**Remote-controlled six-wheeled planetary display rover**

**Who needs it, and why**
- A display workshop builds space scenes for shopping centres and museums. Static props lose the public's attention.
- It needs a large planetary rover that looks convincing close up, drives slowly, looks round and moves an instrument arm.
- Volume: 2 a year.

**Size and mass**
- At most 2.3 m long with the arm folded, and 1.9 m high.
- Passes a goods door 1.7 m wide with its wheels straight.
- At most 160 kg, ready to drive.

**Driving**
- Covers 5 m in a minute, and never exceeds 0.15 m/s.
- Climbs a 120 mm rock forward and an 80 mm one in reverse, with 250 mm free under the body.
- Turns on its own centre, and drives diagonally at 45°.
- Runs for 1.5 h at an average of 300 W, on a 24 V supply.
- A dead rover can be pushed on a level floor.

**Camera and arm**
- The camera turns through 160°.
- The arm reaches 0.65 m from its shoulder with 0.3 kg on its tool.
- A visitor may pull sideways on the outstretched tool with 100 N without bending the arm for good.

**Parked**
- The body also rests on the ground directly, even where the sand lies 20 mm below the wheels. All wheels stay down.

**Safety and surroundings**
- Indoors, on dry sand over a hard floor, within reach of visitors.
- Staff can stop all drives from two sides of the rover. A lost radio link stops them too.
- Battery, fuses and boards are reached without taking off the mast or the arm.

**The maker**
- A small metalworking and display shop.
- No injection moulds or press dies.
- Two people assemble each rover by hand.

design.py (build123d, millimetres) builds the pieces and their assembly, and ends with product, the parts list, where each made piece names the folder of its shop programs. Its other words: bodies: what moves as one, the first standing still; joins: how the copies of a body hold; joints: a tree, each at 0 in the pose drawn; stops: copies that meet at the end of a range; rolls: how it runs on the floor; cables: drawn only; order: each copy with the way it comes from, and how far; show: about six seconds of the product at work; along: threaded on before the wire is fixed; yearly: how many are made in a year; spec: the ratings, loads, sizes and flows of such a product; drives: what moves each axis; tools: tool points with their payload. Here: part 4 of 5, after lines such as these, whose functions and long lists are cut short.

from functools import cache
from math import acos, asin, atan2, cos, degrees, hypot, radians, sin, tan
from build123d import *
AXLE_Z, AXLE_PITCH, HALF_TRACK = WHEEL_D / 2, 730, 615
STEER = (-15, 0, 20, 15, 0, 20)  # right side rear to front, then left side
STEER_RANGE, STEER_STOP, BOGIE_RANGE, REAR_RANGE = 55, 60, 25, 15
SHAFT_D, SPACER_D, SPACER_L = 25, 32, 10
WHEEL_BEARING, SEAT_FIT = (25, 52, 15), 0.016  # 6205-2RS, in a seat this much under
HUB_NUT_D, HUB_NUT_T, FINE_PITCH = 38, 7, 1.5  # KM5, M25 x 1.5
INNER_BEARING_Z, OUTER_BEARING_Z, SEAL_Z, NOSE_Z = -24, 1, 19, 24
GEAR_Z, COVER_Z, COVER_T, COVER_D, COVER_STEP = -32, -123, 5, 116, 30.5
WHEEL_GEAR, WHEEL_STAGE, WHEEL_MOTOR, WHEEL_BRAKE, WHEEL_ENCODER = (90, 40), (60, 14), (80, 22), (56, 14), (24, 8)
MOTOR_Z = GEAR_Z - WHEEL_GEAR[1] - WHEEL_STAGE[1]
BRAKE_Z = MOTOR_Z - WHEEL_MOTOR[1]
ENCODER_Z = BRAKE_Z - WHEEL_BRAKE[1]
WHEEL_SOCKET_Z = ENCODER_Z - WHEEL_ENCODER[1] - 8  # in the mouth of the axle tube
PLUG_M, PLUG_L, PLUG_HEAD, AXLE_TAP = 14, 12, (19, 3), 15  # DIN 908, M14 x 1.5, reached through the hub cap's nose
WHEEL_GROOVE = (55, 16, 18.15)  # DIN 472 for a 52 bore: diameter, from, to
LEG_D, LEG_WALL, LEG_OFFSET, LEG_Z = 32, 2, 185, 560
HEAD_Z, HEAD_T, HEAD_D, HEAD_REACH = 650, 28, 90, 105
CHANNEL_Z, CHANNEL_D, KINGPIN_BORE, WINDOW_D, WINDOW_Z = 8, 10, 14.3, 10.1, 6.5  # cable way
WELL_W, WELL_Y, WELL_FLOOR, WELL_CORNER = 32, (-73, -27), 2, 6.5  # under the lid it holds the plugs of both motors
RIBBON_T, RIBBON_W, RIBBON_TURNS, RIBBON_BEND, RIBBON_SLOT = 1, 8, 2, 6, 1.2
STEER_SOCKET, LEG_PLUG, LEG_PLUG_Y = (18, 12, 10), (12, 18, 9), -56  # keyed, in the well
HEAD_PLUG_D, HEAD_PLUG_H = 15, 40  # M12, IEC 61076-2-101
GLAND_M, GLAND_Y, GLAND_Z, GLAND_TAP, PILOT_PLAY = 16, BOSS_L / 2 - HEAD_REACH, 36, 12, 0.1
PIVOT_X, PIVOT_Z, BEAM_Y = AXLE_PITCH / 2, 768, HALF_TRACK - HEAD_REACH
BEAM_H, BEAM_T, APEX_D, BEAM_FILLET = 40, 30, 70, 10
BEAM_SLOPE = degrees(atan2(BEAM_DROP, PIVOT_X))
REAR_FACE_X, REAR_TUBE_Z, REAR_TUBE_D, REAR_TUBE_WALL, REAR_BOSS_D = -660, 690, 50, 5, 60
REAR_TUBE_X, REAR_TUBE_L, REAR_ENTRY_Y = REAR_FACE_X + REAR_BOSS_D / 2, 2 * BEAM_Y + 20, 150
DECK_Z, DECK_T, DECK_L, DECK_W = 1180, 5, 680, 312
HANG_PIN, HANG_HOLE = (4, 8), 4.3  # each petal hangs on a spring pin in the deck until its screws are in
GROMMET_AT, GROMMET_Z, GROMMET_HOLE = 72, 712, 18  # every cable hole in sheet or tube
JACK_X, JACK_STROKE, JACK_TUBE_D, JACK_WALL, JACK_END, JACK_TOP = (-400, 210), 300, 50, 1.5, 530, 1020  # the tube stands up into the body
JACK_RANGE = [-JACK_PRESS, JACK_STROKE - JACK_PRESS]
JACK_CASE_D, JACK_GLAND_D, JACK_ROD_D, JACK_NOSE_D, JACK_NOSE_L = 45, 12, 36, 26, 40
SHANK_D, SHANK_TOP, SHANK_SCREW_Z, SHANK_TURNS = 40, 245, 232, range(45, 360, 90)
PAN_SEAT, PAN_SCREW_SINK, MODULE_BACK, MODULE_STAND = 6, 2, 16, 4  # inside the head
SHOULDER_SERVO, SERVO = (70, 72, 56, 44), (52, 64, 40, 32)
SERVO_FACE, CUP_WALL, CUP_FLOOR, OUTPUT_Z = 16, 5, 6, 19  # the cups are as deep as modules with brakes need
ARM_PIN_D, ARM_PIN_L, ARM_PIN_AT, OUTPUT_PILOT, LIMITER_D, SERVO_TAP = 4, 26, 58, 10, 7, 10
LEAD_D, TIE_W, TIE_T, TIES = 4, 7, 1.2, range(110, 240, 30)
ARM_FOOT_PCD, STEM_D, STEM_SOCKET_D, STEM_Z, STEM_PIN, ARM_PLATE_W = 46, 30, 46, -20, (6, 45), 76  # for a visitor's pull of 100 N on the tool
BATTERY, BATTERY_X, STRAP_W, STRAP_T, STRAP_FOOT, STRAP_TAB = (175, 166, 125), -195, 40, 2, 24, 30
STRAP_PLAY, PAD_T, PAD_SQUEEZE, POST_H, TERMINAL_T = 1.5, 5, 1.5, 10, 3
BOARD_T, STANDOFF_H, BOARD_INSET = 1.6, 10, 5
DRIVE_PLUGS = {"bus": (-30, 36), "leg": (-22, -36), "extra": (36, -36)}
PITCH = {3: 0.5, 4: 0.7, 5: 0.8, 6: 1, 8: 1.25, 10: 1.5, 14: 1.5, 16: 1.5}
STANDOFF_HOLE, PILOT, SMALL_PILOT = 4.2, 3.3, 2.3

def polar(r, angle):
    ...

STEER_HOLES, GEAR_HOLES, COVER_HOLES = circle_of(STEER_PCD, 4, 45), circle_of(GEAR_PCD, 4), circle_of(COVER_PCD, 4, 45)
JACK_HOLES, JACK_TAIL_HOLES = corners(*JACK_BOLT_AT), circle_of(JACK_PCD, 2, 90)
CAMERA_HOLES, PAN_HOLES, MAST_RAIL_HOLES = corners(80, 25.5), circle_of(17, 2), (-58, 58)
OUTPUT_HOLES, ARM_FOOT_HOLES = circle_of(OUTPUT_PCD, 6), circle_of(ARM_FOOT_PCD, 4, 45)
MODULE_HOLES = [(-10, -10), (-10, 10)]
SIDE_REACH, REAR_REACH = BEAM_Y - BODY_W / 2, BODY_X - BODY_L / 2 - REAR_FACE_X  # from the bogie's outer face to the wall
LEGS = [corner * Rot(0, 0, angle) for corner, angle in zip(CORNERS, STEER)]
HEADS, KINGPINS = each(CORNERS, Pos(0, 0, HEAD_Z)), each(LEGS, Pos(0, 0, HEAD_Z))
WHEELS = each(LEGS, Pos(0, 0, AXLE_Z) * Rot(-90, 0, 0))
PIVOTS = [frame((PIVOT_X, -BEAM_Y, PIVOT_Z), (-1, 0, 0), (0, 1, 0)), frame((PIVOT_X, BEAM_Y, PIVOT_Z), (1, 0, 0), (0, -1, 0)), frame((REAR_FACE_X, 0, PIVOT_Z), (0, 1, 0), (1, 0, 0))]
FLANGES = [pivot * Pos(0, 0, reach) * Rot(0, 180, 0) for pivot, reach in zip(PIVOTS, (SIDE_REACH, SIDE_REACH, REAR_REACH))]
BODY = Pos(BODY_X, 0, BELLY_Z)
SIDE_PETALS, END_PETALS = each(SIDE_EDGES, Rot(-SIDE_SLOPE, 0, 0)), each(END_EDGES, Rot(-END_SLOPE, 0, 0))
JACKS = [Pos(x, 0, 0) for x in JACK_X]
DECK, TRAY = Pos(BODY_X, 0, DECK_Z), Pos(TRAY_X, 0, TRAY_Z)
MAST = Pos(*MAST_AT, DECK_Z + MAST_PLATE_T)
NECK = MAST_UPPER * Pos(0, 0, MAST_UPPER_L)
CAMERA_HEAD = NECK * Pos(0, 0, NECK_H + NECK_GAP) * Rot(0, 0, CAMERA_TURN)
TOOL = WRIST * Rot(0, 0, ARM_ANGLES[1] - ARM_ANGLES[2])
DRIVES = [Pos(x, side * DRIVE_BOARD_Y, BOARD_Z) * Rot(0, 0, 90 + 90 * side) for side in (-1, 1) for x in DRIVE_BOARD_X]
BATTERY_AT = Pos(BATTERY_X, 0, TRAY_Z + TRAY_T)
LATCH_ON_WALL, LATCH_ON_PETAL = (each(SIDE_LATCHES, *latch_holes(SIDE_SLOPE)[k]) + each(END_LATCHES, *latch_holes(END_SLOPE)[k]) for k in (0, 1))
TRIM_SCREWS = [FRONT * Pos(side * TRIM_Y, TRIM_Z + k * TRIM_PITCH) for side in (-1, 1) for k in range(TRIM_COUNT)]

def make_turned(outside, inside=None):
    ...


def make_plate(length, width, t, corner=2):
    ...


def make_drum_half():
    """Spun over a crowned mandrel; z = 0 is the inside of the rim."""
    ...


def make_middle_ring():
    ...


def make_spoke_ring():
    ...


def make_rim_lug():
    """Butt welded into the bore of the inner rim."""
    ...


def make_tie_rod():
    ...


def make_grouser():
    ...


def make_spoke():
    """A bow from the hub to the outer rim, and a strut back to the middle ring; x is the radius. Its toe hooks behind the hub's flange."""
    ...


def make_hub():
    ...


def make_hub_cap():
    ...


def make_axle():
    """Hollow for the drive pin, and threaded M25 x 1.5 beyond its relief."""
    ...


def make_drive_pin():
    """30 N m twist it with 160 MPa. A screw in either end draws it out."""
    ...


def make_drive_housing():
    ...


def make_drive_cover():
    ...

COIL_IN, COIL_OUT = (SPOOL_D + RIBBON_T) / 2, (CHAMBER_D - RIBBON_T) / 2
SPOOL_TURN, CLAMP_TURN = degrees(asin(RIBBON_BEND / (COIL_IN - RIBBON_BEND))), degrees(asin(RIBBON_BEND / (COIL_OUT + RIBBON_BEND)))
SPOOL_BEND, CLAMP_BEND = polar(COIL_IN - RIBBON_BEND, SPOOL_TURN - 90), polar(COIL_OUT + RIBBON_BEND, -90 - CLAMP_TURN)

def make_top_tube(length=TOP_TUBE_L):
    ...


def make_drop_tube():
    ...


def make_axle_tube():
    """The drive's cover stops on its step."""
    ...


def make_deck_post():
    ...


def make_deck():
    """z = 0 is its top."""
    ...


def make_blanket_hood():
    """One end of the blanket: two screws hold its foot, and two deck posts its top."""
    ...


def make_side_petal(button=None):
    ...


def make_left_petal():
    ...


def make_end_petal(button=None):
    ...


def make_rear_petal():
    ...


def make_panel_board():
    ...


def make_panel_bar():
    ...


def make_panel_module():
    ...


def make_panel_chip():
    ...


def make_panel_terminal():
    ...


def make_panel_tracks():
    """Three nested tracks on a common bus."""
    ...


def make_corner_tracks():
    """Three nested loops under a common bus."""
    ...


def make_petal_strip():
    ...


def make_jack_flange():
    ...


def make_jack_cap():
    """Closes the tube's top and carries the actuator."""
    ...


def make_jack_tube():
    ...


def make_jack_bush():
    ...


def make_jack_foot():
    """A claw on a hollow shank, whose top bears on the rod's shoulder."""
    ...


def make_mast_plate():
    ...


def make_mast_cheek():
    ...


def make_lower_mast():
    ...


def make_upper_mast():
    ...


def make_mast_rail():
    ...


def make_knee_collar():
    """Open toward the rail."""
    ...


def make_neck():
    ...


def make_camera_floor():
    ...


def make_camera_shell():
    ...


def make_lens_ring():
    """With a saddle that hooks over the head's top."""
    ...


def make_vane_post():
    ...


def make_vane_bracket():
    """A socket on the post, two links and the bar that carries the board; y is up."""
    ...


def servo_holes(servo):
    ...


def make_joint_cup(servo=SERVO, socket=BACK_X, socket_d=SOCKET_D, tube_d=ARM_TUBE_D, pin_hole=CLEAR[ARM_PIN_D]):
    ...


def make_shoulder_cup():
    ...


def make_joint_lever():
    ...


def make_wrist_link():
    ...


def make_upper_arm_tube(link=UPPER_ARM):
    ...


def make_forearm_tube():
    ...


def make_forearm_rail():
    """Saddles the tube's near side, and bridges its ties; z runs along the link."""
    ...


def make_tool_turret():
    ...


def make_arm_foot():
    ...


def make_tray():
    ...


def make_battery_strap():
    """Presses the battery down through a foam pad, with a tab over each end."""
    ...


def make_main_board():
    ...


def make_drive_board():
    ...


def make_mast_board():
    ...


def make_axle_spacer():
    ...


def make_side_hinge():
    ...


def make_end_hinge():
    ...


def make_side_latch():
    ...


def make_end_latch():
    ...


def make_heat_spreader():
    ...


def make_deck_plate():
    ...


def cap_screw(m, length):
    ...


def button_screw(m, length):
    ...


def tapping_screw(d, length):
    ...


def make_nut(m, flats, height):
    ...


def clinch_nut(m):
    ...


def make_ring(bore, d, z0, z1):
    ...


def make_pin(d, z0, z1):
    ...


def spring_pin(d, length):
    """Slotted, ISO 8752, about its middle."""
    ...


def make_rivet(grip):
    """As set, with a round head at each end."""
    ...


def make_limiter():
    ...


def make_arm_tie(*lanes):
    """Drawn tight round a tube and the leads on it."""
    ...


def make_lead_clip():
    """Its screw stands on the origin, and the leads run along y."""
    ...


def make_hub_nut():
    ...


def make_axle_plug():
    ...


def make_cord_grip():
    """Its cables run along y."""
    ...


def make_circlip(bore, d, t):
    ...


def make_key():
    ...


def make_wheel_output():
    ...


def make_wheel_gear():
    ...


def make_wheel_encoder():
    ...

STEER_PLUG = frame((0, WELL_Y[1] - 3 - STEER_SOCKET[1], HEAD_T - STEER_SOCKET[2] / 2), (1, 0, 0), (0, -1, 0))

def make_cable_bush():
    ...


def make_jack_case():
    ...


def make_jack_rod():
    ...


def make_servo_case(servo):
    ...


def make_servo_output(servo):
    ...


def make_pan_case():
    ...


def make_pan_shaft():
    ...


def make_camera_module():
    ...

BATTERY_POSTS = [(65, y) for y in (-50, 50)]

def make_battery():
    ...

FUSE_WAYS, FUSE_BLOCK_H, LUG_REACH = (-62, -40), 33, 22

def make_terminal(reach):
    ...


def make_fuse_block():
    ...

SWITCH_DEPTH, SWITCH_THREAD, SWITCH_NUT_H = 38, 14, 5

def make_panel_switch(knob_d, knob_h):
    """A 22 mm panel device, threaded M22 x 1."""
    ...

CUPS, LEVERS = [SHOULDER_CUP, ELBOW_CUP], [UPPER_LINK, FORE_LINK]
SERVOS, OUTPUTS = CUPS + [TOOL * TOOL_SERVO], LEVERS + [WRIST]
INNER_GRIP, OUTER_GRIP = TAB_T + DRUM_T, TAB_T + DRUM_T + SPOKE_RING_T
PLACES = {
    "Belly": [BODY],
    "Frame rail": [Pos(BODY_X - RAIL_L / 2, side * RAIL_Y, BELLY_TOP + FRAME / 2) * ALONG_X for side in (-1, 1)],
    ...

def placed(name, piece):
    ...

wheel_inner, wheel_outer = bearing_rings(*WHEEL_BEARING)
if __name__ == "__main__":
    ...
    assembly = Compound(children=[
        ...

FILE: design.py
        *placed("Top tube", make_top_tube()),  # Top tube
        *placed("Drop tube", make_drop_tube()),  # Drop tube
        *placed("Axle tube", make_axle_tube()),  # Axle tube
        *placed("Drive cover", make_drive_cover()),  # Drive cover
        *placed("Cover screw", cap_screw(4, 12)),  # Cover screw
        *placed("Drive housing", make_drive_housing()),  # Drive housing
        *placed("Wheel outer ring", wheel_outer),  # Wheel outer ring
        *placed("Wheel inner ring", wheel_inner),  # Wheel inner ring
        *placed("Housing circlip", make_circlip(46, WHEEL_GROOVE[0], 2)),  # Housing circlip
        *placed("Shaft seal", make_ring(SPACER_D, WHEEL_BEARING[1], 0, NOSE_Z - SEAL_Z)),  # Shaft seal
        *placed("Wheel gear", make_wheel_gear()),  # Wheel gear
        *placed("Wheel motor", make_turned([(WHEEL_MOTOR[0] / 2, BRAKE_Z, 2), (WHEEL_MOTOR[0] / 2, MOTOR_Z)])),  # Wheel motor
        *placed("Wheel brake", make_turned([(WHEEL_BRAKE[0] / 2, ENCODER_Z, 1), (WHEEL_BRAKE[0] / 2, BRAKE_Z)])),  # Wheel brake
        *placed("Wheel encoder", make_wheel_encoder()),  # Wheel encoder
        *placed("Wheel output", make_wheel_output()),  # Wheel output
        *placed("Gear screw", cap_screw(5, 16)),  # Gear screw
        *placed("Axle", make_axle()),  # Axle
        *placed("Axle spacer", make_axle_spacer()),  # Axle spacer
        *placed("Key", make_key()),  # Key
        *placed("Hub", make_hub()),  # Hub
        *placed("Spoke", make_spoke()),  # Spoke
        *placed("Middle ring", make_middle_ring()),  # Middle ring
        *placed("Spoke ring", make_spoke_ring()),  # Spoke ring
        *placed("Drum half", make_drum_half()),  # Drum half
        *placed("Grouser", make_grouser()),  # Grouser
        *placed("Outer rivet", make_rivet(OUTER_GRIP)),  # Outer rivet
        *placed("Inner rivet", make_rivet(INNER_GRIP)),  # Inner rivet
        *placed("Tie rod", make_tie_rod()),  # Tie rod
        *placed("Rim lug", make_rim_lug()),  # Rim lug
        *placed("Hub nut", make_hub_nut()),  # Hub nut
        *placed("Drive pin", make_drive_pin()),  # Drive pin
        *placed("Axle plug", make_axle_plug()),  # Axle plug
        *placed("Hub cap", make_hub_cap()),  # Hub cap
        *placed("Cap screw", cap_screw(4, 16)),  # Cap screw
        *placed("Jack flange", make_jack_flange()),  # Jack flange
        *placed("Jack cap", make_jack_cap()),  # Jack cap
        *placed("Jack tube", make_jack_tube()),  # Jack tube
        *placed("Jack case", make_jack_case()),  # Jack case
        *placed("Jack rod", make_jack_rod()),  # Jack rod
        *placed("Jack tail screw", button_screw(4, 12)),  # Jack tail screw
        *placed("Jack bush", make_jack_bush()),  # Jack bush
        *placed("Bush screw", button_screw(4, 6)),  # Bush screw
        *placed("Jack bolt", cap_screw(6, 25)),  # Jack bolt
        *placed("Jack foot", make_jack_foot()),  # Jack foot
        *placed("Foot screw", button_screw(5, 12)),  # Foot screw
        *placed("Tray", make_tray()),  # Tray
        *placed("Standoff", make_ring(3, STANDOFF_HOLE, 0, STANDOFF_H)),  # Standoff
        *placed("Strap nut", clinch_nut(5)),  # Strap nut
        *placed("Tray screw", button_screw(5, 16)),  # Tray screw
        *placed("Battery", make_battery()),  # Battery
        *placed("Battery strap", make_battery_strap()),  # Battery strap
        *placed("Strap pad", make_plate(STRAP_W - 4, BATTERY[1] - 16, PAD_T)),  # Strap pad
        *placed("Fuse block", make_fuse_block()),  # Fuse block
        *placed("Battery lug", make_terminal(LUG_REACH)),  # Battery lug
        *placed("Terminal screw", cap_screw(6, 12)),  # Terminal screw
        *placed("Strap screw", button_screw(5, 10)),  # Strap screw
        *placed("Main board", make_main_board()),  # Main board
        *placed("Drive board", make_drive_board()),  # Drive board
        *placed("Board screw", button_screw(3, 6)),  # Board screw
        *placed("Main switch", make_panel_switch(30, 24)),  # Main switch
        *placed("Charge socket", make_panel_switch(26, 14)),  # Charge socket
        *placed("Switch nut", make_nut(22, 27, SWITCH_NUT_H)),  # Switch nut
        *placed("Stop button", make_panel_switch(40, 28)),  # Stop button
        *placed("Button nut", make_nut(22, 27, SWITCH_NUT_H)),  # Button nut
        *placed("Deck post", make_deck_post()),  # Deck post
        *placed("Post screw", button_screw(6, 16)),  # Post screw
        *placed("Blanket hood", make_blanket_hood()),  # Blanket hood
        *placed("Hood screw", button_screw(4, 8)),  # Hood screw
        *placed("Deck", make_deck()),  # Deck
        *placed("Deck nut", clinch_nut(4)),  # Deck nut
        *placed("Mast nut", clinch_nut(5)),  # Mast nut
        *placed("Deck screw", button_screw(6, 16)),  # Deck screw
        *placed("Cable bush", make_cable_bush()),  # Cable bush
        *placed("Deck plate", make_deck_plate()),  # Deck plate
        *placed("Hang pin", spring_pin(*HANG_PIN)),  # Hang pin
        *placed("Side petal", make_side_petal()),  # Side petal
        *placed("Left petal", make_left_petal()),  # Left petal
        *placed("End petal", make_end_petal()),  # End petal
        *placed("Rear petal", make_rear_petal()),  # Rear petal
        *placed("Petal nut", clinch_nut(4)),  # Petal nut
        *placed("Latch nut", clinch_nut(5)),  # Latch nut
        *placed("Panel nut", clinch_nut(4)),  # Panel nut
        *placed("Side hinge", make_side_hinge()),  # Side hinge
        *placed("End hinge", make_end_hinge()),  # End hinge
        *placed("Hinge screw", button_screw(4, 10)),  # Hinge screw
        *placed("Side latch", make_side_latch()),  # Side latch
        *placed("End latch", make_end_latch()),  # End latch
        *placed("Latch screw", button_screw(5, 10)),  # Latch screw
        *placed("Petal strip", make_petal_strip()),  # Petal strip
        *placed("Cord grip", make_cord_grip()),  # Cord grip
        *placed("Panel board", make_panel_board()),  # Panel board
        *placed("Panel bar", make_panel_bar()),  # Panel bar
        *placed("Panel screw", button_screw(4, 20)),  # Panel screw
        *placed("Heat spreader", make_heat_spreader()),  # Heat spreader
        *placed("Panel terminal", make_panel_terminal()),  # Panel terminal
        *placed("Panel chip", make_panel_chip()),  # Panel chip
        *placed("Panel module", make_panel_module()),  # Panel module
        *placed("Panel tracks", make_panel_tracks()),  # Panel tracks
        *placed("Corner tracks", make_corner_tracks()),  # Corner tracks
        *placed("Mast plate", make_mast_plate()),  # Mast plate
        *placed("Lower mast", make_lower_mast()),  # Lower mast
        *placed("Upper mast", make_upper_mast()),  # Upper mast
        *placed("Mast cheek", make_mast_cheek()),  # Mast cheek
        *placed("Knee collar", make_knee_collar()),  # Knee collar
        *placed("Mast rail", make_mast_rail()),  # Mast rail
        *placed("Rail screw", tapping_screw(2.9, 13)),  # Rail screw
        *placed("Mast screw", cap_screw(5, 16)),  # Mast screw
        *placed("Neck", make_neck()),  # Neck
        *placed("Neck screw", button_screw(4, 10)),  # Neck screw
        *placed("Neck set screw", make_pin(4, -8, 0)),  # Neck set screw
        *placed("Pan shaft", make_pan_shaft()),  # Pan shaft
        *placed("Pan case", make_pan_case()),  # Pan case
        *placed("Pan screw", button_screw(3, 10)),  # Pan screw
        *placed("Camera floor", make_camera_floor()),  # Camera floor
        *placed("Camera shell", make_camera_shell()),  # Camera shell
        *placed("Camera screw", tapping_screw(2.9, 9.5)),  # Camera screw
        *placed("Camera", make_camera_module()),  # Camera
        *placed("Module screw", button_screw(3, 10)),  # Module screw
        *placed("Lens", make_turned([(16, 0), (16, 3)])),  # Lens
        *placed("Lens ring", make_lens_ring()),  # Lens ring
        *placed("Vane post", make_vane_post()),  # Vane post
        *placed("Vane screw", button_screw(6, 16)),  # Vane screw
        *placed("Vane bracket", make_vane_bracket()),  # Vane bracket
        *placed("Mast board", make_mast_board()),  # Mast board
        *placed("Mast board screw", tapping_screw(2.9, 9.5)),  # Mast board screw
        *placed("Arm foot", make_arm_foot()),  # Arm foot
        *placed("Arm foot screw", cap_screw(5, 20)),  # Arm foot screw
        *placed("Shoulder cup", make_shoulder_cup()),  # Shoulder cup
        *placed("Joint cup", make_joint_cup()),  # Joint cup
        *placed("Joint lever", make_joint_lever()),  # Joint lever
        *placed("Wrist link", make_wrist_link()),  # Wrist link
        *placed("Tool turret", make_tool_turret()),  # Tool turret
        *placed("Shoulder case", make_servo_case(SHOULDER_SERVO)),  # Shoulder case
        *placed("Shoulder output", make_servo_output(SHOULDER_SERVO)),  # Shoulder output
        *placed("Servo case", make_servo_case(SERVO)),  # Servo case
        *placed("Servo output", make_servo_output(SERVO)),  # Servo output
        *placed("Limiter", make_limiter()),  # Limiter
        *placed("Servo screw", button_screw(4, 16)),  # Servo screw
        *placed("Lever screw", cap_screw(4, 16)),  # Lever screw
        *placed("Upper arm tube", make_upper_arm_tube()),  # Upper arm tube
        *placed("Forearm tube", make_forearm_tube()),  # Forearm tube
        *placed("Stem pin", spring_pin(*STEM_PIN)),  # Stem pin
        *placed("Arm pin", spring_pin(ARM_PIN_D, ARM_PIN_L)),  # Arm pin
        *placed("Lead clip", make_lead_clip()),  # Lead clip
        *placed("Clip screw", button_screw(4, 10)),  # Clip screw

        *placed("Arm tie", make_arm_tie(-LEAD_D / 2, LEAD_D / 2)),  # Arm tie
        *placed("Forearm tie", make_arm_tie(0)),  # Forearm tie
        *placed("Forearm rail", make_forearm_rail()),  # Forearm rail
    ])


# ---- Materials and bought parts
SHEET, BAR, STAINLESS, STEEL, NYLON = "aluminium 5052-H32", "aluminium 6061-T6", "stainless steel 304", "mild steel S235", "PA12"
TEMPERED = "alloy steel 42CrMo4"  # bar as sold, quenched and tempered
WHITE, BLACK, TREAD, GREY, SILVER, GOLD = "#f1efe8 paint", "#1d1d1f paint", "#3a3a3a paint", "#8f9094 paint", "aluminium", "#d9a520 paint"
PETALS = "Side petal, Left petal, End petal, Rear petal"
MADE = [
    (SHEET, TREAD, "Drum half, Middle ring, Spoke ring, Rim lug"),
    (BAR, "#86807a paint", "Spoke"),
    (BAR, TREAD, "Grouser, Tie rod, Hub, Drive housing, Bogie beam"),
    (NYLON, "#3b3733 paint", "Hub cap"),
    ("stainless steel 303", "stainless steel", "Axle, Axle spacer"),
    (TEMPERED, "zinc steel", "Pivot pin, Rear pin"),
    (TEMPERED, "blackened steel", "Drive pin"),
    (STAINLESS, "stainless steel", "Kingpin, Axle tube, Drive cover"),
    (STAINLESS, BLACK, "Top tube, Drop tube"),
    (BAR, SILVER, "Steering head, Steering collar, Rear knuckle, Rear block, Rear tube, Pivot flange, Pivot cap, Pivot dome, Stop collar, Bottle, Arm foot"),
    ("phosphor bronze", "bronze", "Pivot bush, Jack bush"),
    (SHEET, WHITE, "Belly, Front band, Rear band, Waist ring, Bearing plate, Arm plate, Deck, Canister shelf, Sensor plate, Panel board"),
    (BAR, WHITE, "Frame rail, Cross member, Jack member, Tray member, Cross sleeve, Rear sleeve, Deck post, Lower mast, Upper mast, Mast plate, Vane post, Upper arm tube, Forearm tube, Joint lever, Wrist link"),
    ("ABS", "#f7f5ee plastic", "Blanket hood"),
    (SHEET, "#d6c78c paint", PETALS),
    (SHEET, GREY, "Side hinge, End hinge, Deck plate, Mast cheek"),
    (SHEET, BLACK, "Side latch, End latch"),
    (SHEET, SILVER, "Tray, Battery strap"),
    ("brass C260", "brass", "Panel tracks, Corner tracks, Long tag"),
    ("copper", "copper", "Heat spreader, Wide tag"),
    (NYLON, GOLD, "Panel module, Panel chip"),
    (NYLON, GREY, "Panel terminal, Sun sensor"),
    (NYLON, "#d4d4d6 paint", "Canister, Head lid"),
    (NYLON, "white plastic", "Lead spool, Lead clamp"),
    (NYLON, WHITE, "Turret bracket, Turret lid, Bottle rack, Petal strip, Camera shell, Vane bracket"),
    (NYLON, BLACK, "Panel bar, Turret drum, Wall rail, Wall strap, Mast rail, Knee collar, Forearm rail, Camera floor, Lens ring, Shoulder cup, Joint cup, Tool turret, Jack foot"),
    (BAR, BLACK, "Neck"),
    (STEEL, "#2b1f1a paint", "Jack tube, Jack flange, Jack cap"),
    ("FR4", "green plastic", "Main board, Drive board, Mast board"),
]
# Every machine screw and nut in wheels, legs, bogies, jacks, arm and head is set with medium threadlocker.
STANDARD = {
    "CLINCH M4": "Hood nut, Deck nut, Petal nut, Panel nut", "CLINCH M5": "Wall nut, Strap nut, Mast nut, Latch nut",
    "TAPPING 4.2x13": "Fitting screw, Turret screw", "TAPPING 4.2x16": "Canister screw", "TAPPING 2.9x13": "Rail screw", "TAPPING 2.9x9.5": "Camera screw, Mast board screw",
    "ISO4762 M4x12": "Cover screw", "ISO4762 M4x16": "Cap screw, Lever screw", "ISO4762 M5x8": "Trim screw", "ISO4762 M5x20": "Arm foot screw", "ISO4762 M5x16": "Gear screw, Mast screw",
    "ISO4762 M5x55": "Steering screw", "ISO4762 M6x12": "Terminal screw", "ISO4762 M6x25": "Jack bolt", "ISO4762 M6x45": "Head screw",
    "ISO4762 M8x30": "Flange bolt", "ISO7040 M8": "Flange nut",
    "ISO7380 M3x6": "Board screw", "ISO7380 M3x8": "Lid screw", "ISO7380 M3x10": "Pan screw, Module screw, Dome screw", "ISO7380 M4x6": "Bush screw", "ISO7380 M4x8": "Hood screw", "ISO7380 M4x10": "Hinge screw, Neck screw, Clip screw",
    "ISO7380 M4x12": "Jack tail screw", "ISO7380 M4x16": "Servo screw", "ISO7380 M4x20": "Panel screw", "ISO7380 M5x10": "Latch screw, Strap screw", "ISO7380 M5x12": "Foot screw", "ISO7380 M5x16": "Tray screw",
    "ISO7380 M6x16": "Post screw, Deck screw, Vane screw", "ISO10642 M8x20": "Pivot screw",
    "ISO4026 M4x8": "Neck set screw", "ISO2338 8x24": "Head dowel", "STANDOFF M3x10": "Standoff",
    "BEARING 6205": "Wheel inner ring, Wheel outer ring", "BEARING 6005": "Steering inner ring, Steering outer ring", "RIVET 3x7": "Outer rivet", "RIVET 3x4": "Inner rivet",
}
# Size 20 at 100:1 is rated 28 N m and bears 57 often and 95 in a knock; a rock at a drum's edge puts 70 N m on the steering.
# With 30 N m at each wheel the rover climbs a step of 150 mm forward and of 100 mm in reverse, and is not driven at higher ones.
WHEEL_UNIT = "flat gear motor 24 V 30 W 700:1, size 20 strain wave gear behind a planetary stage, with spring brake, encoder and a 10 mm hexagon socket in its output"
STEER_UNIT = "gear motor 24 V 15 W 1200:1, flat size 20 strain wave gear behind a planetary stage, with absolute encoder and manual override"
# The arm's brakes close without power and slip at the gear's peak torque, so a pull in the arm's plane turns the joints.
# A pull across it turns none: levers, tubes and output bearings carry it, 73 N m at the shoulder and 40 at the elbow for 100 N on the outstretched tool.
SHOULDER_UNIT = "servo gear motor for robot joints, 24 V 48 W, size 14 strain wave gear 100:1, with spring brake, absolute encoder, cross roller output bearing for 74 N m of tilt and RS-485 driver"
ARM_UNIT = "servo gear motor for robot joints, 24 V 24 W, size 11 strain wave gear 100:1, with spring brake, absolute encoder, cross roller output bearing for 40 N m of tilt and RS-485 driver"
PAN_UNIT = "planetary gear motor 25 mm 24 V 3 W 500:1 with absolute encoder"
JACK_UNIT = f"in-line linear actuator 24 V 12 W 250 N, {JACK_STROKE} mm stroke, self-locking to 1000 N, with Hall encoder, end switches and manual override"


def bought(name, material, finish, grams, **more):
    return {"bought": name, "material": material, "finish": finish, "grams": grams, **more}


def threads(m, points, z0, z1):
    return [{"male": False, "d": m, "pitch": PITCH[m], "from": [x, y, z0], "to": [x, y, z1]} for x, y in points]


def barrel(male, z0, z1, d=22, pitch=1):
    return [{"male": male, "d": d, "pitch": pitch, "from": [0, 0, z0], "to": [0, 0, z1]}]


def servo_threads(servo):
    return threads(4, servo_holes(servo), SERVO_FACE - servo[1], SERVO_FACE - servo[1] + SERVO_TAP)


PIECES = {name: {"folder": name.lower().replace(" ", "_"), "material": material, "finish": finish} for material, finish, names in MADE for name in names.split(", ")}
PIECES |= {name: {"bought": size} for size, names in STANDARD.items() for name in names.split(", ")}
for rivet in ("Outer rivet", "Inner rivet"):
    PIECES[rivet] |= {"material": "aluminium 5052-H32", "finish": SILVER}
OUTPUT_THREADS = threads(4, OUTPUT_HOLES, OUTPUT_Z, OUTPUT_Z - SERVO_TAP)
NOSE_THREADS = [{"male": False, "d": 5, "pitch": PITCH[5], "from": [*polar(JACK_NOSE_D / 2, turn), SHANK_SCREW_Z], "to": [*polar(3, turn), SHANK_SCREW_Z]} for turn in SHANK_TURNS]
PIECES |= {
    "Wheel gear": bought(WHEEL_UNIT, "steel", "steel", 750, threads=threads(5, GEAR_HOLES, GEAR_Z, GEAR_Z - 11)),
    "Wheel motor": bought(WHEEL_UNIT, "steel", "black paint", 420),
    "Wheel brake": bought(WHEEL_UNIT, "steel", "zinc steel", 140),
    "Wheel encoder": bought(WHEEL_UNIT, "PBT-GF30", "blue plastic", 15),
    "Wheel output": bought(WHEEL_UNIT, "steel", "blackened steel", 75),
    "Steering gear": bought(STEER_UNIT, "aluminium", SILVER, 450),
    "Steering motor": bought(STEER_UNIT, "steel", BLACK, 220),
    "Steering encoder": bought(STEER_UNIT, "aluminium", BLACK, 50),
    "Steering output": bought(STEER_UNIT, "steel", "blackened steel", 60),
    "Shoulder case": bought(SHOULDER_UNIT, "aluminium", "black paint", 800, threads=servo_threads(SHOULDER_SERVO)),
    "Shoulder output": bought(SHOULDER_UNIT, "steel", "steel", 150, threads=OUTPUT_THREADS),
    "Servo case": bought(ARM_UNIT, "aluminium", "black paint", 380, threads=servo_threads(SERVO)),
    "Servo output": bought(ARM_UNIT, "steel", "steel", 70, threads=OUTPUT_THREADS),
    "Pan case": bought(PAN_UNIT, "steel", "zinc steel", 110, threads=threads(3, PAN_HOLES, PAN_SEAT, PAN_SEAT + 7)),
    "Pan shaft": bought(PAN_UNIT, "steel", "steel", 8),
    "Jack case": bought(JACK_UNIT, "aluminium", SILVER, 1050, threads=threads(4, JACK_TAIL_HOLES, JACK_TOP, JACK_TOP - 12)),
    "Jack rod": bought(JACK_UNIT, "steel", "blackened steel", 450, threads=NOSE_THREADS),
    "Elbow": bought("slip-on weld elbow 90 degrees for 32 tube, cross-drilled 4 mm, polished", STAINLESS, "chrome", 230),
    "Elbow pin": bought("round head grooved pin ISO 8746 4x5", STAINLESS, "stainless steel", 1),
    "Bogie pin": bought("round head grooved pin ISO 8746 4x10", "aluminium", SILVER, 0.5),
    "Head socket": bought("panel connector M12, 17 poles 1.5 A, M16x1.5, with leads", "brass", "chrome", 18, threads=barrel(True, 0, -8, GLAND_M, PITCH[GLAND_M]) + barrel(True, 4, 14, 12)),
    "Head plug": bought("cable connector M12, 17 poles 1.5 A", "brass", "chrome", 20, threads=barrel(False, 4, 14, 12)),
    "Leg plug": bought("wire-to-wire crimp connector, 8 poles 2 A, 2 mm pitch", "PA6", "black plastic", 2),
    "Key": bought("parallel key DIN 6885 A 8x7x20", "steel C45", "steel", 8),
    "Tube bush": bought("open-ended tube insert for 50x5 tube", "PA6", "grey plastic", 5),
    "Cable bush": bought("push-in cable bush for an 18 mm hole", "PA6", "white plastic", 1),
    "Hub nut": bought("slotted lock nut DIN 981 KM5 M25x1.5", STAINLESS, "stainless steel", 25, threads=barrel(False, 0, HUB_NUT_T, SHAFT_D, FINE_PITCH)),
    "Axle plug": bought("screw plug DIN 908 M14x1.5", STAINLESS, "stainless steel", 17, threads=barrel(True, 0, -PLUG_L, PLUG_M, FINE_PITCH)),
    "Window bush": bought("nylon spacer sleeve 10 x 8.2 x 5", "PA6", "white plastic", 0.2),
    "Spool pin": bought("spring pin ISO 8752 4x10", "spring steel", "blackened steel", 0.6),
    "Flange pin": bought("spring pin ISO 8752 10x45", "spring steel", "blackened steel", 17),
    "Collar pin": bought("spring pin ISO 8752 10x50", "spring steel", "blackened steel", 19),
    "Arm pin": bought("spring pin ISO 8752 4x26", "spring steel", "blackened steel", 1.5),
    "Stem pin": bought("spring pin ISO 8752 6x45", "spring steel", "blackened steel", 6),
    "Hang pin": bought("spring pin ISO 8752 4x8", "spring steel", "blackened steel", 0.5),
    "Limiter": bought("headed compression limiter M4 x 7, knurled", "aluminium", SILVER, 0.6),
    "Tray nut": bought("blind rivet nut M5, flat head, knurled", "steel", "zinc steel", 2, threads=threads(5, [(0, 0)], -4, -11)),
    "Jack nut": bought("blind rivet nut M6, flat head, knurled, 3 to 6 mm grip", "steel", "zinc steel", 4, threads=threads(6, [(0, 0)], -7, -16)),
    "Cord grip": bought("self-adhesive cord grip for three 6 mm cables", "PA6", "white plastic", 2),
    "Strap pad": bought("self-adhesive EPDM foam tape 36x5", "foam", "black rubber", 4),
    "Fuse block": bought("battery-post fuse block with 30 A and 7.5 A blade fuses and cover", "PA6-GF30 V0", "black plastic", 90),
    "Battery lug": bought("ring terminal M6 for two leads", "copper", "copper", 8),
    "Kingpin circlip": bought("circlip DIN 471 25x1.2", "spring steel", "blackened steel", 2, flexible=True),
    "Housing circlip": bought("circlip DIN 472 52x2", "spring steel", "blackened steel", 8, flexible=True),
    "Shaft seal": bought("radial shaft seal 32x52x5 NBR", "rubber NBR", "black rubber", 12),
    "Grommet": bought("slit cable grommet 18 mm hole, 3 mm wall", "rubber EPDM", "black rubber", 1),
    "Arm tie": bought("cable tie 7 mm", "PA6", "black plastic", 1, flexible=True),
    "Forearm tie": bought("cable tie 7 mm", "PA6", "black plastic", 1, flexible=True),
    "Lead clip": bought("P-clip 8 mm for an M4 screw", "PA6", "black plastic", 1),
    "Lens": bought("glass window 32x3", "glass", "clear", 6),
    "Camera": bought("Wi-Fi camera module 30x30 5 V 1 W", "ABS", "black plastic", 15, threads=threads(3, MODULE_HOLES, 0, 7)),
    "Battery": bought("LiFePO4 battery 25.6 V 20 Ah with 40 A protection board and thermistor", "ABS", "blue plastic", 5200,
                      threads=threads(6, BATTERY_POSTS, BATTERY[2] + POST_H, BATTERY[2] + POST_H - 12)),
    "Main switch": bought("rotary main switch 22 mm, 32 V 32 A", "PA6", "black plastic", 60, threads=barrel(True, 0, -SWITCH_THREAD)),
    "Stop button": bought("latching emergency stop button 22 mm, two normally closed contacts, 24 V 3 A", "PA6", "red plastic", 50, threads=barrel(True, 0, -SWITCH_THREAD)),
    "Charge socket": bought("keyed panel socket 22 mm with cap, 30 V 10 A", "PA6", "black plastic", 30, threads=barrel(True, 0, -SWITCH_THREAD)),
    "Switch nut": bought("panel nut M22x1", "PA6", "black plastic", 3, threads=barrel(False, 0, SWITCH_NUT_H)),
    "Button nut": bought("panel nut M22x1", "PA6", "black plastic", 3, threads=barrel(False, 0, SWITCH_NUT_H)),
}


# ---- Copies by name, and the steps that put them in
def copies(names, k=0, shares=1):
    """Share k of the copies of each piece named."""
    counts = {name: len(PLACES[name]) // shares for name in names.split(", ")}
    return [f"{name}-{n + 1}" for name, count in counts.items() for n in range(k * count, (k + 1) * count)]


def place_of(copy):
    name, _, number = copy.rpartition("-")
    return PLACES[name][int(number) - 1]


def point(at, *p):
    return [round(v, 3) for v in (at * Pos(*p)).position]


def way(at, *direction):
    return [round(b - a, 5) for a, b in zip(at.position, (at * Pos(*(direction or (0, 0, 1)))).position)]


BACK = (0, 0, -1)


def put(names, direction=(0, 0, 1), travel=60, **more):
    """Each copy comes in along its own direction; those that come the same way share a step."""
    steps = {}
    for copy in copies(names) if isinstance(names, str) else names:
        steps.setdefault((copy.rpartition("-")[0], *way(place_of(copy), *direction)), []).append(copy)
    return [{"put": group, "from": list(key[1:]), "travel": travel, **more} for key, group in steps.items()]


def from_inside(names, reach=80):
    """Down from above, and then sideways into the wall."""
    return [{"put": step["put"], "path": [[reach * v for v in step["from"]], [0, 0, 200]]} for step in put(names)]


def together(names, at, direction=(0, 0, 1), travel=60):
    return [{"put": names, "from": way(at, *direction), "travel": travel}]


def first(*names):
    return [{"put": list(names)}]


def group(name, steps, at, direction=(0, 0, 1), travel=100):
    return [{"group": name, "steps": steps}] + together([f"@{name}"], at, direction, travel)


def pairs(names, others, how):
    names, others = (copies(x) if isinstance(x, str) else x for x in (names, others))
    return [[name, others[n * len(others) // len(names)], how] for n, name in enumerate(names)]


CORNER_NAMES = [f"{side} {end}" for side in ("right", "left") for end in ("rear", "middle", "front")]
BOGIE_NAMES = ["right bogie", "left bogie", "rear bogie"]
BOGIE_OF = [2, 0, 0, 2, 1, 1]
JACK_NAMES, ARM_BODIES = ["rear jack", "front jack"], ["body", "upper arm", "forearm", "tool"]
WHEEL_GEARMOTOR, STEER_GEARMOTOR = "Wheel gear, Wheel motor, Wheel brake, Wheel encoder", "Steering gear, Steering motor, Steering encoder"
ARM_CUPS, ARM_CASES, ARM_OUTPUTS = copies("Shoulder cup, Joint cup, Tool turret"), copies("Shoulder case, Servo case"), copies("Shoulder output, Servo output")


def bearing(kind, n):
    return [f"{kind} inner ring-{n + 1}", f"{kind} outer ring-{n + 1}"]


def leg_steps(k):
    def mine(names):
        return copies(names, k, 6)

    leg, head, wheel, name = LEGS[k], HEADS[k], WHEELS[k], CORNER_NAMES[k]
    elbows, spacers = mine("Elbow"), mine("Axle spacer")
    axle = first(*mine("Axle")) + together(bearing("Wheel", 2 * k), wheel, travel=80) + put(spacers[:1], travel=70) + together(bearing("Wheel", 2 * k + 1), wheel)
    drive = (first(*mine("Drive housing")) + group(f"{name} axle", axle, wheel, travel=80) + put(mine("Housing circlip")) + put(spacers[1:]) + put(mine("Shaft seal"))
             + together(mine(WHEEL_GEARMOTOR + ", Wheel output"), wheel, BACK, 80) + put(mine("Gear screw")) + put(mine("Key"), travel=20))
    collar = first(*mine("Steering collar")) + together(bearing("Steering", 2 * k), head, BACK, 30)
    return (first(*mine("Kingpin")) + together(elbows[:1], leg, BACK) + put(mine("Top tube"), BACK) + together(elbows[1:2], leg, (0, -1, 0)) + put(mine("Drop tube"), BACK)
            + together(elbows[2:], leg, BACK) + put(mine("Axle tube")) + put(mine("Elbow pin"), travel=10) + put(mine("Drive cover"))
            + put(mine("Window bush"), travel=15) + group(f"{name} collar", collar, head)
            + put(mine("Lead spool")) + put(mine("Spool pin"), travel=20)  # the ribbon is drawn up from the open axle tube now, and wound on the spool
            + put(mine("Steering head")) + together(bearing("Steering", 2 * k + 1), head) + put(mine("Kingpin circlip"))
            + put(mine("Head socket"), travel=20) + put(mine("Lead clamp, Leg plug"), travel=40)
            + together(mine(STEER_GEARMOTOR + ", Steering output"), head) + put(mine("Steering screw")) + put(mine("Head lid, Lid screw, Head dowel"), travel=20)
            + group(f"{name} drive", drive, wheel) + put(mine("Cover screw"), travel=30))


def bogie_steps(b):
    rear = (first("Rear tube-1") + put("Rear block", (1, 0, 0), 600) + put(["Rear knuckle-1"]) + put(["Rear knuckle-2"], BACK) + put("Bogie pin", travel=20)
            + put(copies("Cable bush", 0, 2)) + put("Tube bush"))
    steps = (first(f"Bogie beam-{b + 1}") if b < 2 else rear) + put(copies("Pivot bush", b, 3), BACK)
    for k in range(6):
        if BOGIE_OF[k] == b:
            steps += group(f"{CORNER_NAMES[k]} leg", leg_steps(k), HEADS[k], (0, 1, 0), 15) + put(copies("Head screw", k, 6)) + put(copies("Head plug", k, 6), travel=20)
    return steps


def wheel_steps(k):
    def mine(names):
        return copies(names, k, 6)

    weldment = (first(*mine("Hub")) + put(mine("Spoke"), (1, 0, 0), 30) + put(mine("Middle ring"), BACK) + put(mine("Spoke ring")) + put(mine("Tie rod"), BACK, 160) + put(mine("Drum half"), BACK, 160)
                + put(mine("Rim lug"), BACK, 15) + put(mine("Grouser"), (1, 0, 0), 50) + put(mine("Outer rivet, Inner rivet"), travel=15))
    return (group(f"{CORNER_NAMES[k]} drum", weldment, WHEELS[k], travel=220) + put(mine("Hub nut")) + put(mine("Drive pin"), travel=120) + put(mine("Axle plug"))
            + put(mine("Hub cap"), travel=170) + put(mine("Cap screw")))


def jack_steps(j):
    def mine(names):
        return copies(names, j, 2)

    steps = (first(*mine("Jack tube")) + put(mine("Jack flange"), BACK, 140) + put(mine("Jack cap")) + together(mine("Jack case, Jack rod"), JACKS[j], BACK, 520) + put(mine("Jack tail screw"))
             + put(mine("Jack bush"), BACK, 360) + put(mine("Bush screw"), travel=15))
    return group(JACK_NAMES[j], steps, JACKS[j], BACK, 400) + put(mine("Jack bolt")) + put(mine("Jack foot"), BACK) + put(mine("Foot screw"), travel=20)


def petal_steps(p):
    """Hinge, latches and button go on at the bench; the petal is then lowered on to its pin, the rear one over the hood's hole."""
    at, name = (SIDE_PETALS + END_PETALS)[p], f"petal {p + 1}"
    steps = first(copies(PETALS)[p]) + put(copies("Petal nut, Latch nut", p, 4))
    if p < 2:
        steps += put(copies("Panel nut, Panel board, Heat spreader, Panel terminal, Panel chip, Panel module, Panel tracks, Corner tracks, Panel bar, Panel screw", p, 2))
    else:
        steps += put(copies("Petal strip", p - 2, 2))
    steps += put(copies("Side hinge, End hinge")[p:p + 1] + copies("Side latch, End latch")[2 * p:2 * p + 2]) + put(copies("Hinge screw", p, 6) + copies("Latch screw", p + 2, 6), travel=15)
    if p % 2:
        steps += put(copies("Stop button, Button nut", p // 2, 2))
    path = [[0, 0, HANG_PIN[1] - DECK_T + 0.5], [60 * v for v in way(at)]] if p == 3 else []
    return [{"group": name, "steps": steps}, {"put": [f"@{name}"], "path": path + [[0, 0, 450]]}] + put(copies("Hinge screw", p + 8, 12) + copies("Latch screw", p, 12), travel=15)


def servo_steps(j):
    return first(ARM_CUPS[j]) + put(copies("Limiter", j, 3)) + together([ARM_CASES[j], ARM_OUTPUTS[j]], SERVOS[j], travel=80) + put(copies("Servo screw", j, 3))


MEMBERS = "Cross member, Jack member, Tray member"
ORDER = (first("Belly-1") + together(copies("Frame rail"), BODY) + together(copies(MEMBERS), BODY) + put("Bearing plate, Arm plate", (0, 1, 0))
         + put("Cross sleeve", BACK, 600) + put("Rear sleeve", BACK, 110) + group("front wall", first("Front band-1") + put(copies("Wall nut")[len(LATCH_ON_WALL):], travel=15), BODY, (1, 0, 0), 560)
         + put("Rear band", (-1, 0, 0), 560) + group("waist ring", first("Waist ring-1") + put("Hood nut"), BODY)
         + from_inside(copies("Wall nut")[:len(LATCH_ON_WALL)]) + put("Jack nut", travel=20) + put("Tray nut", travel=200) + put("Grommet", travel=20) + put("Turret bracket, Canister shelf, Canister, Bottle rack, Wall rail") + from_inside("Fitting screw, Canister screw")
         + put("Trim screw", travel=15) + put("Bottle", travel=70) + put("Sensor plate, Sun sensor, Long tag, Wide tag, Wall strap, Arm foot") + from_inside("Arm foot screw", 55))
for b, pin in enumerate(copies("Pivot pin, Rear pin")):
    ORDER += group(f"pivot {b + 1}", first(pin) + put(copies("Pivot flange", b, 3), BACK, 120) + put(copies("Flange pin", b, 3)), FLANGES[b], travel=120)
ORDER += (put("Flange bolt") + from_inside("Flange nut", 55) + put("Stop collar", BACK, 90) + put("Collar pin", travel=70)
          + put("Main switch, Charge socket") + from_inside("Switch nut"))
ORDER += jack_steps(0) + jack_steps(1)
ORDER += (group("tray", first("Tray-1") + put("Standoff", BACK, 20) + put("Strap nut"), TRAY, travel=200) + put("Tray screw")
          + put("Main board, Drive board, Board screw, Battery", travel=200) + group("strap", first("Battery strap-1") + put("Strap pad", BACK, 130), BATTERY_AT, travel=200)
          + put("Strap screw, Fuse block, Battery lug, Terminal screw, Deck post, Post screw"))
for b in range(3):
    ORDER += group(BOGIE_NAMES[b], bogie_steps(b), PIVOTS[b], BACK) + put(copies("Pivot cap", b, 3), BACK) + put(copies("Pivot screw", b, 3))
ORDER += put("Pivot dome, Dome screw", travel=20)
for k in range(6):
    ORDER += wheel_steps(k)
ORDER += put("Blanket hood", travel=400) + put("Hood screw", travel=20) + put(copies("Cord grip")[-1:], travel=20)
ORDER += group("deck", first("Deck-1") + put("Deck nut, Mast nut, Hang pin, Deck plate, Vane post, Vane screw") + put(copies("Cable bush", 1, 2)), DECK) + put("Deck screw")
for p in range(4):
    ORDER += petal_steps(p)
ORDER += put("Turret drum, Turret screw, Turret lid", travel=80)
ORDER += put(copies("Cord grip")[:-1], travel=15)
ORDER += group("mast", first("Mast plate-1") + put("Lower mast, Upper mast") + put(["Mast cheek-1"]) + put(["Mast cheek-2"], BACK) + put("Knee collar", (-1, 0, 0))
               + put("Mast rail, Rail screw, Neck, Neck screw"), MAST) + put("Mast screw", travel=20)
ORDER += group("camera head", first("Camera floor-1") + together(copies("Pan case, Pan shaft"), NECK) + put("Pan screw, Camera") + put("Module screw", travel=15)
               + group("camera shell", first("Camera shell-1") + put("Lens") + put("Lens ring"), NECK) + put("Camera screw"), NECK) + put("Neck set screw", travel=15)
ORDER += group("vane", first("Vane bracket-1") + put("Mast board, Mast board screw"), DECK)
ORDER += (group("shoulder", servo_steps(0), CUPS[0], (1, 0, 0)) + put("Stem pin") + put(["Joint lever-1"]) + put(copies("Lever screw", 0, 3), travel=30) + put("Upper arm tube")
          + group("elbow", servo_steps(1), CUPS[1], (1, 0, 0)) + put(["Joint lever-2"]) + put(copies("Lever screw", 1, 3), travel=30) + put("Forearm tube") + put("Wrist link", (1, 0, 0))
          + group("tool", servo_steps(2), TOOL, BACK) + put(copies("Lever screw", 2, 3), travel=30) + put("Arm pin", BACK, 35)
          + put("Lead clip, Clip screw", travel=20) + [{"put": copies("Arm tie, Forearm tie"), "in_place": "tied"}] + put("Forearm rail", (1, 0, 0), 20))

# Welds are TIG. Glue is structural epoxy; under tags, plates, cord grips, leg plugs and the foam pad it is acrylic tape
JOINS = (pairs(f"Frame rail, {MEMBERS}, Bearing plate, Arm plate, Front band, Rear band", "Belly", "weld") + pairs("Front band, Rear band", "Waist ring", "weld")
         + pairs("Front band", "Rear band", "weld") + pairs("Arm plate", "Front band", "weld") + pairs(MEMBERS, ["Frame rail-1"], "weld") + pairs(MEMBERS, ["Frame rail-2"], "weld")
         + pairs("Bearing plate", "Cross sleeve, Rear sleeve", "weld") + pairs("Rear block, Rear knuckle", "Rear tube", "weld") + pairs("Jack tube", "Jack flange", "weld") + pairs("Jack tube", "Jack cap", "weld")
         + pairs("Lower mast, Mast cheek", "Mast plate", "weld") + pairs("Upper mast", "Lower mast", "weld")
         + pairs("Spoke", "Hub", "weld") + pairs("Spoke", "Middle ring", "weld") + pairs("Spoke", "Spoke ring", "weld") + pairs("Drum half", "Middle ring", "weld")
         + pairs("Spoke ring", copies("Drum half")[::2], "weld") + pairs("Rim lug", copies("Drum half")[1::2], "weld")
         + [join for name in ("Spoke ring", "Middle ring", "Rim lug") for join in pairs("Tie rod", name, "weld")]
         + [join for half in (0, 1) for join in pairs("Grouser", copies("Drum half")[half::2], "weld")]
         + [join for n, tubes in enumerate((("Kingpin", "Top tube"), ("Top tube", "Drop tube"), ("Drop tube", "Axle tube"))) for tube in tubes for join in pairs(tube, copies("Elbow")[n::3], "weld")]
         + pairs("Axle tube", "Drive cover", "weld") + pairs("Elbow pin", "Elbow", "press") + pairs("Bogie pin", ["Rear knuckle-1", "Rear block-1", "Rear knuckle-2"], "press") + pairs("Leg plug", "Steering head", "glue")
         + pairs("Wheel inner ring", "Axle", "press") + pairs("Wheel outer ring", "Drive housing", "press") + pairs("Shaft seal", "Drive housing", "press")
         + pairs("Steering inner ring", "Kingpin", "press") + pairs(copies("Steering outer ring")[::2], "Steering collar", "press") + pairs(copies("Steering outer ring")[1::2], "Steering head", "press")
         + pairs("Kingpin circlip", "Kingpin", "snap") + pairs("Housing circlip", "Drive housing", "snap")
         + pairs("Pivot bush", "Bogie beam, Rear block", "press") + pairs("Head dowel", "Steering head", "press") + pairs("Tray nut", [f"Tray member-{n}" for n in (1, 2, 2, 1)], "crimp")
         + pairs("Collar pin", "Stop collar", "press") + pairs("Flange pin", "Pivot flange", "press") + pairs("Collar pin", "Pivot pin, Rear pin", "press") + pairs("Flange pin", "Pivot pin, Rear pin", "press")
         + pairs("Arm pin", "Upper arm tube, Forearm tube", "press") + pairs("Stem pin", "Arm foot", "press") + pairs("Limiter", ARM_CUPS, "press")
         + pairs("Wall nut", [f"{band} band-1" for band in ("Rear", "Front", "Front", "Rear", "Front", "Front", "Rear", "Rear")] + ["Front band-1"] * len(TRIM_SCREWS), "press")
         + pairs("Cable bush", "Rear tube, Deck", "press") + pairs("Spool pin", "Kingpin", "press") + pairs("Window bush", "Kingpin", "glue") + pairs("Lead clamp", "Steering head", "glue") + pairs("Tube bush", "Rear tube", "glue")
         + pairs("Hood nut", "Waist ring", "press") + pairs("Jack nut", "Belly", "crimp") + pairs("Standoff, Strap nut", "Tray", "press") + pairs("Deck nut, Mast nut, Hang pin", "Deck", "press")
         + pairs("Petal nut", PETALS, "press") + pairs("Latch nut", PETALS, "press") + pairs("Panel nut", "Side petal, Left petal", "press")
         + pairs("Bottle", "Bottle rack", "glue") + pairs("Sensor plate, Long tag, Wide tag", "Front band", "glue") + pairs("Sun sensor", "Sensor plate", "glue")
         + pairs("Turret lid", "Turret drum", "glue") + pairs("Deck plate", "Deck", "glue") + pairs("Petal strip", "End petal, Rear petal", "glue") + pairs("Strap pad", "Battery strap", "glue")
         + pairs("Cord grip", 3 * copies("End petal, Rear petal") + ["Front band-1", "Rear band-1", "Blanket hood-2"], "glue")
         + [join for name in ("Heat spreader", "Panel chip", "Panel module", "Panel tracks", "Corner tracks") for join in pairs(name, "Panel board", "glue")]
         + [join for n, base in enumerate(("Heat spreader", "Heat spreader", "Panel board")) for join in pairs(copies("Panel terminal")[n::3], base, "glue")]
         + pairs("Lens ring", "Camera shell", "glue") + pairs("Vane bracket", "Vane post", "glue") + pairs("Arm tie, Forearm tie", "Upper arm tube, Forearm tube", "tie")
         + pairs("Wall strap", "Rear band", "glue") + pairs("Knee collar", "Upper mast", "glue") + pairs("Forearm rail", "Forearm tube", "glue")
         + pairs(ARM_CUPS[:2], "Arm foot, Upper arm tube", "glue") + pairs("Joint lever", "Upper arm tube, Forearm tube", "glue") + pairs("Wrist link", "Forearm tube", "glue"))

# ---- Links and axes
BODIES, JOINTS, DRIVE_LIST, STOPS = {"body": ["Belly-1"]}, [], [], []


def axis(name, on, moves, at, span=None, kind="hinge", direction=(0, 0, 1)):
    JOINTS.append({"name": name, "type": kind, "on": on, "moves": moves, "at": point(at, 0, 0, 0), "axis": way(at, *direction), **({"range": span} if span else {})})


def driven(name, by, rated, peak, speed, brake=False):
    DRIVE_LIST.append({"joint": name, "by": by, "rated": rated, "peak": peak, "speed": speed, "brake": brake})


for b, (name, swing) in enumerate(zip(BOGIE_NAMES, (BOGIE_RANGE, BOGIE_RANGE, REAR_RANGE))):
    BODIES[name] = ([f"Bogie beam-{b + 1}"] if b < 2 else copies("Rear block, Rear tube, Rear knuckle, Bogie pin, Tube bush") + copies("Cable bush", 0, 2)) + copies("Pivot bush", b, 3)
    axis(name, "body", name, PIVOTS[b], [-swing, swing])  # passive: rocks and hollows swing it, and on a flat floor it stays level
    STOPS += [{"joint": name, "at": end, "between": [BODIES[name][0], f"Stop collar-{b + 1}"]} for end in (-swing, swing)]
for k, name in enumerate(CORNER_NAMES):
    BODIES[BOGIE_NAMES[BOGIE_OF[k]]] += copies(f"Steering head, Head dowel, Head screw, Steering collar, Steering outer ring, {STEER_GEARMOTOR}, Steering screw, "
                                              "Leg plug, Lead clamp, Head lid, Lid screw, Head socket, Head plug", k, 6)
    BODIES[f"{name} leg"] = copies("Kingpin, Window bush, Lead spool, Spool pin, Steering inner ring, Kingpin circlip, Steering output, Elbow, Elbow pin, Top tube, Drop tube, Axle tube, Drive cover, Cover screw, Drive housing, "
                                   f"Wheel outer ring, Housing circlip, Shaft seal, {WHEEL_GEARMOTOR}, Gear screw", k, 6)
    BODIES[f"{name} wheel"] = copies("Hub, Axle, Wheel inner ring, Axle spacer, Wheel output, Drive pin, Axle plug, Key, Spoke, Middle ring, Spoke ring, Tie rod, Rim lug, "
                                     "Drum half, Grouser, Outer rivet, Inner rivet, Hub nut, Hub cap, Cap screw", k, 6)
    axis(f"{name} steering", BOGIE_NAMES[BOGIE_OF[k]], f"{name} leg", HEADS[k], [-STEER_RANGE - STEER[k], STEER_RANGE - STEER[k]])
    axis(f"{name} wheel", f"{name} leg", f"{name} wheel", WHEELS[k], direction=BACK if k < 3 else (0, 0, 1))
    driven(f"{name} steering", copies("Steering gear, Steering output", k, 6), 20, 28, 15)
    driven(f"{name} wheel", copies("Wheel gear, Wheel output", k, 6), 20, 30, 24, True)
for j, name in enumerate(JACK_NAMES):
    BODIES[name] = copies("Jack rod, Jack foot, Foot screw", j, 2)
    axis(name, "body", name, JACKS[j] * Pos(0, 0, JACK_END), JACK_RANGE, "slide")
    STOPS += [{"joint": name, "at": end, "between": copies("Jack rod, Jack case", j, 2)} for end in JACK_RANGE]
    driven(name, copies("Jack case, Jack rod", j, 2), 200, 250, 20)
BODIES["camera head"] = copies("Camera floor, Camera shell, Camera screw, Pan case, Pan screw, Camera, Module screw, Lens, Lens ring")
axis("pan", "body", "camera head", CAMERA_HEAD, [-90, 90])
driven("pan", ["Pan shaft-1", "Pan case-1"], 1, 2, 60)
for j, name in enumerate(ARM_BODIES[1:3]):
    BODIES[name] = (copies("Joint lever, Arm pin", j, 2) + copies(("Arm tie, Lead clip, Clip screw", "Forearm tie, Forearm rail")[j]) + [ARM_OUTPUTS[j], copies("Upper arm tube, Forearm tube")[j]] + copies("Lever screw", j, 3)
                    + ([ARM_CUPS[1], ARM_CASES[1]] + copies("Limiter, Servo screw", 1, 3) if j == 0 else ["Wrist link-1", ARM_OUTPUTS[2]] + copies("Lever screw", 2, 3)))
BODIES["tool"] = [ARM_CUPS[2], ARM_CASES[2]] + copies("Limiter, Servo screw", 2, 3)
for j, (name, span, rated, peak) in enumerate((("shoulder", [-80, 60], 14, 30), ("elbow", [-25, 125], 5, 11), ("wrist", [-70, 90], 5, 11))):
    axis(name, ARM_BODIES[j], ARM_BODIES[j + 1], SERVOS[j], span, direction=BACK)
    driven(name, [ARM_CASES[j], ARM_OUTPUTS[j]][::1 if j < 2 else -1], rated, peak, 30, True)

# ---- Electrics
# Battery rail, 25.6 V, 19 A peak: battery, 30 A fuse on its post, 32 A main switch, 25 A fuse on the main board; 4 mm2 leads. The charge socket has its own 7.5 A fuse on the post.
# Drive rail, 25.6 V, 18.4 A peak = 6 x (1.2 + 0.25 + 0.75) + 2 x 0.5 + 0.16 + 2 + 1 + 1: behind two 30 A relays in series on the main board.
#   Six bus cables carry it, each behind a 5 A fuse, with RS-485 to the drive boards. On each a 30 V suppressor diode takes what a motor generates.
#   Three 4 mm leads carry it, behind one more 5 A fuse, with RS-485 to the arm's joint modules (2, 1 and 1 A), which drive their own motor, brake and encoder.
# Logic rails, 5 V: 1 A from the main board's converter, behind a 3 A fuse, for its controller, the camera and the mast board; 0.5 A on each drive board for its encoders.
# Each drive board has one brake switch and three 3.6 A bridges, each limited by a resistor to the current that gives its gear's peak torque:
#   wheel bridge, 1.2 A, with the spring brake (0.25 A), and steering bridge, 0.75 A, each with its encoder: one 6 mm lead to the M12 plug on the head;
#   from its socket one bundle goes to the steering gear, and one to the leg plug, whose ribbon of eight 0.14 mm2 cores (2 A each) runs round the spool and through kingpin and leg to the wheel;
#   extra bridge with encoder, one 4 mm lead each: left rear the pan, 0.16 A; right rear and right middle the jacks, whose plugs ground a second resistor for 0.5 A.
#   A jack that its encoder finds stalled has met the ground, and is switched off.
# Each relay's coil runs through its own contact of both stop buttons, and through a switch of the main controller, which opens it when the radio is lost:
# all drives then lose their supply, and the brakes of wheels and arm close. To start, the controller wants a fresh command; it closes the first relay dry, tests
# both for a welded contact, fills the rail's capacitors through 10 ohm (2.6 A, fed through the stop buttons too), and only then closes the second.
# To push a dead rover: on a level floor, unscrew each axle's plug through the hub cap and turn its drive pin end for end. The wheels then run free on their bearings,
# with gears and motors at rest and no brake, so they are chocked; steering and jacks are wound with a hex key.
# The rover is lifted, and tied down, by slings round its three pivot pins. The harness on petals and waist is dressing and carries nothing.
# Leads are crimped on the bench. Where a plug is wider than its way (legs, rear tube, mast), the bare contacts are drawn through and then clicked into their housing.
WHITE_LEAD, BLACK_LEAD, RED_LEAD, GREY_LEAD, YELLOW_LEAD = "white plastic", "black plastic", "red plastic", "grey plastic", "#e2ae2a plastic"
SLACK = None  # a run on no body: it hangs free between its neighbours


def cable(d, finish, *runs, bend=5):
    """Each run is a body, a frame and corners in it; the corners are rounded to bend diameters, or as far as there is room."""
    bodies, stops = zip(*[(body, (at * Pos(*p)).position) for body, at, *points in runs for p in points])
    legs = [b - a for a, b in zip(stops, stops[1:])]
    want = [0] + [bend * d * tan(radians(a.get_angle(b)) / 2) for a, b in zip(legs, legs[1:])] + [0]
    share = [leg.length / max(leg.length, a + b) for leg, a, b in zip(legs, want, want[1:])]
    through = [(bodies[0], stops[0], legs[0])]
    for k in range(1, len(legs)):
        reach = want[k] * min(share[k - 1], share[k])
        for body, leg, side in ((bodies[k] or bodies[k - 1], legs[k - 1], -1), (bodies[k] or bodies[k + 1], legs[k], 1)):
            spot = stops[k] + leg.normalized() * (side * reach)
            if body and (spot - through[-1][1]).length > d and (spot - stops[-1]).length > d:
                through.append((body, spot, leg))
    through.append((bodies[-1], stops[-1], legs[-1]))
    return {"d": d, "finish": finish, "through": [[body, [round(v, 2) for v in spot], [round(v, 4) for v in leg.normalized()]] for body, spot, leg in through]}


def fixed(at, *points):
    return "body", at, *points


def plug(board, at, rise=40):
    return fixed(board, (*at, BOARD_T), (*at, rise))


def into(run):
    return *run[:2], *run[:1:-1]


def corner_lead(k):
    """From the drive board out through the wall and along the bogie to the plug on the head."""
    b, side, bogie = BOGIE_OF[k], (-1, 1)[k // 3], BOGIE_NAMES[BOGIE_OF[k]]
    end = 1 if (PIVOTS[b].inverse() * HEADS[k]).position.X > 0 else -1  # which arm of the bogie
    reach, wall = (SIDE_REACH, SIDE_REACH, REAR_REACH)[b], (end * GROMMET_AT, GROMMET_Z - PIVOT_Z)
    runs = [plug(DRIVES[k], DRIVE_PLUGS["leg"], 45 + 15 * (k % 3 == 1)), fixed(PIVOTS[b], (*wall, reach + (150 if b == 2 else 90)))]
    if b < 2:
        arm = PIVOTS[b] * Rot(0, 0, -end * BEAM_SLOPE) * Pos(0, 0, BEAM_T / 2)
        runs += [fixed(PIVOTS[b], (*wall, reach - 50)), (SLACK, PIVOTS[b], (end * 40, 50, 120)),
                 (bogie, arm, (end * 40, 48, 6), (end * 95, 14, 0), (end * 265, 14, 0)),
                 (bogie, HEADS[k], (-72 * end, -HEAD_REACH - 14, 105), (-36 * end, -HEAD_REACH, 140), (0, GLAND_Y, 110))]
    else:
        tube = Pos(REAR_TUBE_X, 0, REAR_TUBE_Z)
        runs += [fixed(PIVOTS[b], (*wall, reach - 32)), (SLACK, tube, (0, side * 75, 110)),
                 (bogie, tube, (0, side * REAR_ENTRY_Y, 105), (0, side * REAR_ENTRY_Y, -4), (-5, side * (BEAM_Y + 50), -4), (84, side * (BEAM_Y + 55), 20), (48, side * (BEAM_Y + 40), 110)),
                 (bogie, HEADS[k], (0, GLAND_Y, 130))]
    return cable(6, WHITE_LEAD, *runs, (bogie, HEADS[k], (0, GLAND_Y, GLAND_Z + HEAD_PLUG_H)))

def wheel_ribbon(k):
    """From the leg plug through its clamp, round the spool, in at the kingpin's window, where it is folded once, and down the leg to the wheel."""
    bogie, leg, head, kingpin = BOGIE_NAMES[BOGIE_OF[k]], f"{CORNER_NAMES[k]} leg", HEADS[k], KINGPINS[k]

    def on_arc(body, at, centre, r, angle, turn):
        return [body, point(at * Pos(*centre), *polar(r, angle), WINDOW_Z), way(at, *polar(turn, angle + 90), 0)]

    start, steps = -90 - CLAMP_TURN, 6 * RIBBON_TURNS
    sweep = 360 * RIBBON_TURNS - CLAMP_TURN - SPOOL_TURN - STEER[k]
    through = [[bogie, point(head, 0, LEG_PLUG_Y + LEG_PLUG[1] / 2, WINDOW_Z), way(head, 0, 1, 0)], on_arc(bogie, head, CLAMP_BEND, RIBBON_BEND, 0, 1)]
    through += [on_arc(bogie if n < steps / 2 else leg, head, (0, 0), COIL_OUT + (COIL_IN - COIL_OUT) * n / steps, start - sweep * n / steps, -1) for n in range(steps + 1)]
    through += [on_arc(leg, kingpin, SPOOL_BEND, RIBBON_BEND, 180, -1)]
    tail = cable(RIBBON_T, GREY_LEAD, (leg, kingpin, (0, -RIBBON_BEND, WINDOW_Z), (0, 0, WINDOW_Z)), (leg, LEGS[k], (0, 0, LEG_Z), (0, -LEG_OFFSET, LEG_Z), (0, -LEG_OFFSET, AXLE_Z)),
                 (leg, WHEELS[k], (0, 0, WHEEL_SOCKET_Z)), bend=24)
    return tail | {"through": through + tail["through"]}


def head_leads(k):
    """From the head's socket to the steering gear and to the leg plug, and on to the wheel."""
    bogie, head, half = BOGIE_NAMES[BOGIE_OF[k]], HEADS[k], LEG_PLUG[1] / 2
    down = [(bogie, head, (x, GLAND_Y - 2, GLAND_Z - 8), (x, GLAND_Y - 2, WINDOW_Z + 1)) for x in (-2, 2)]
    return [cable(3, WHITE_LEAD, down[0], (bogie, head, (-2, WELL_Y[0] - 2, WINDOW_Z + 1)), (bogie, head * STEER_PLUG, (-2, 0, 18), (-2, 0, 0)), bend=4),
            cable(3, WHITE_LEAD, down[1], (bogie, head, (2, LEG_PLUG_Y - half, WINDOW_Z + 1)), bend=4), wheel_ribbon(k)]


LOOP_BACK, LOOP_DEPTH = -52, 120  # the loop under the shoulder: how far behind and below its axis it hangs
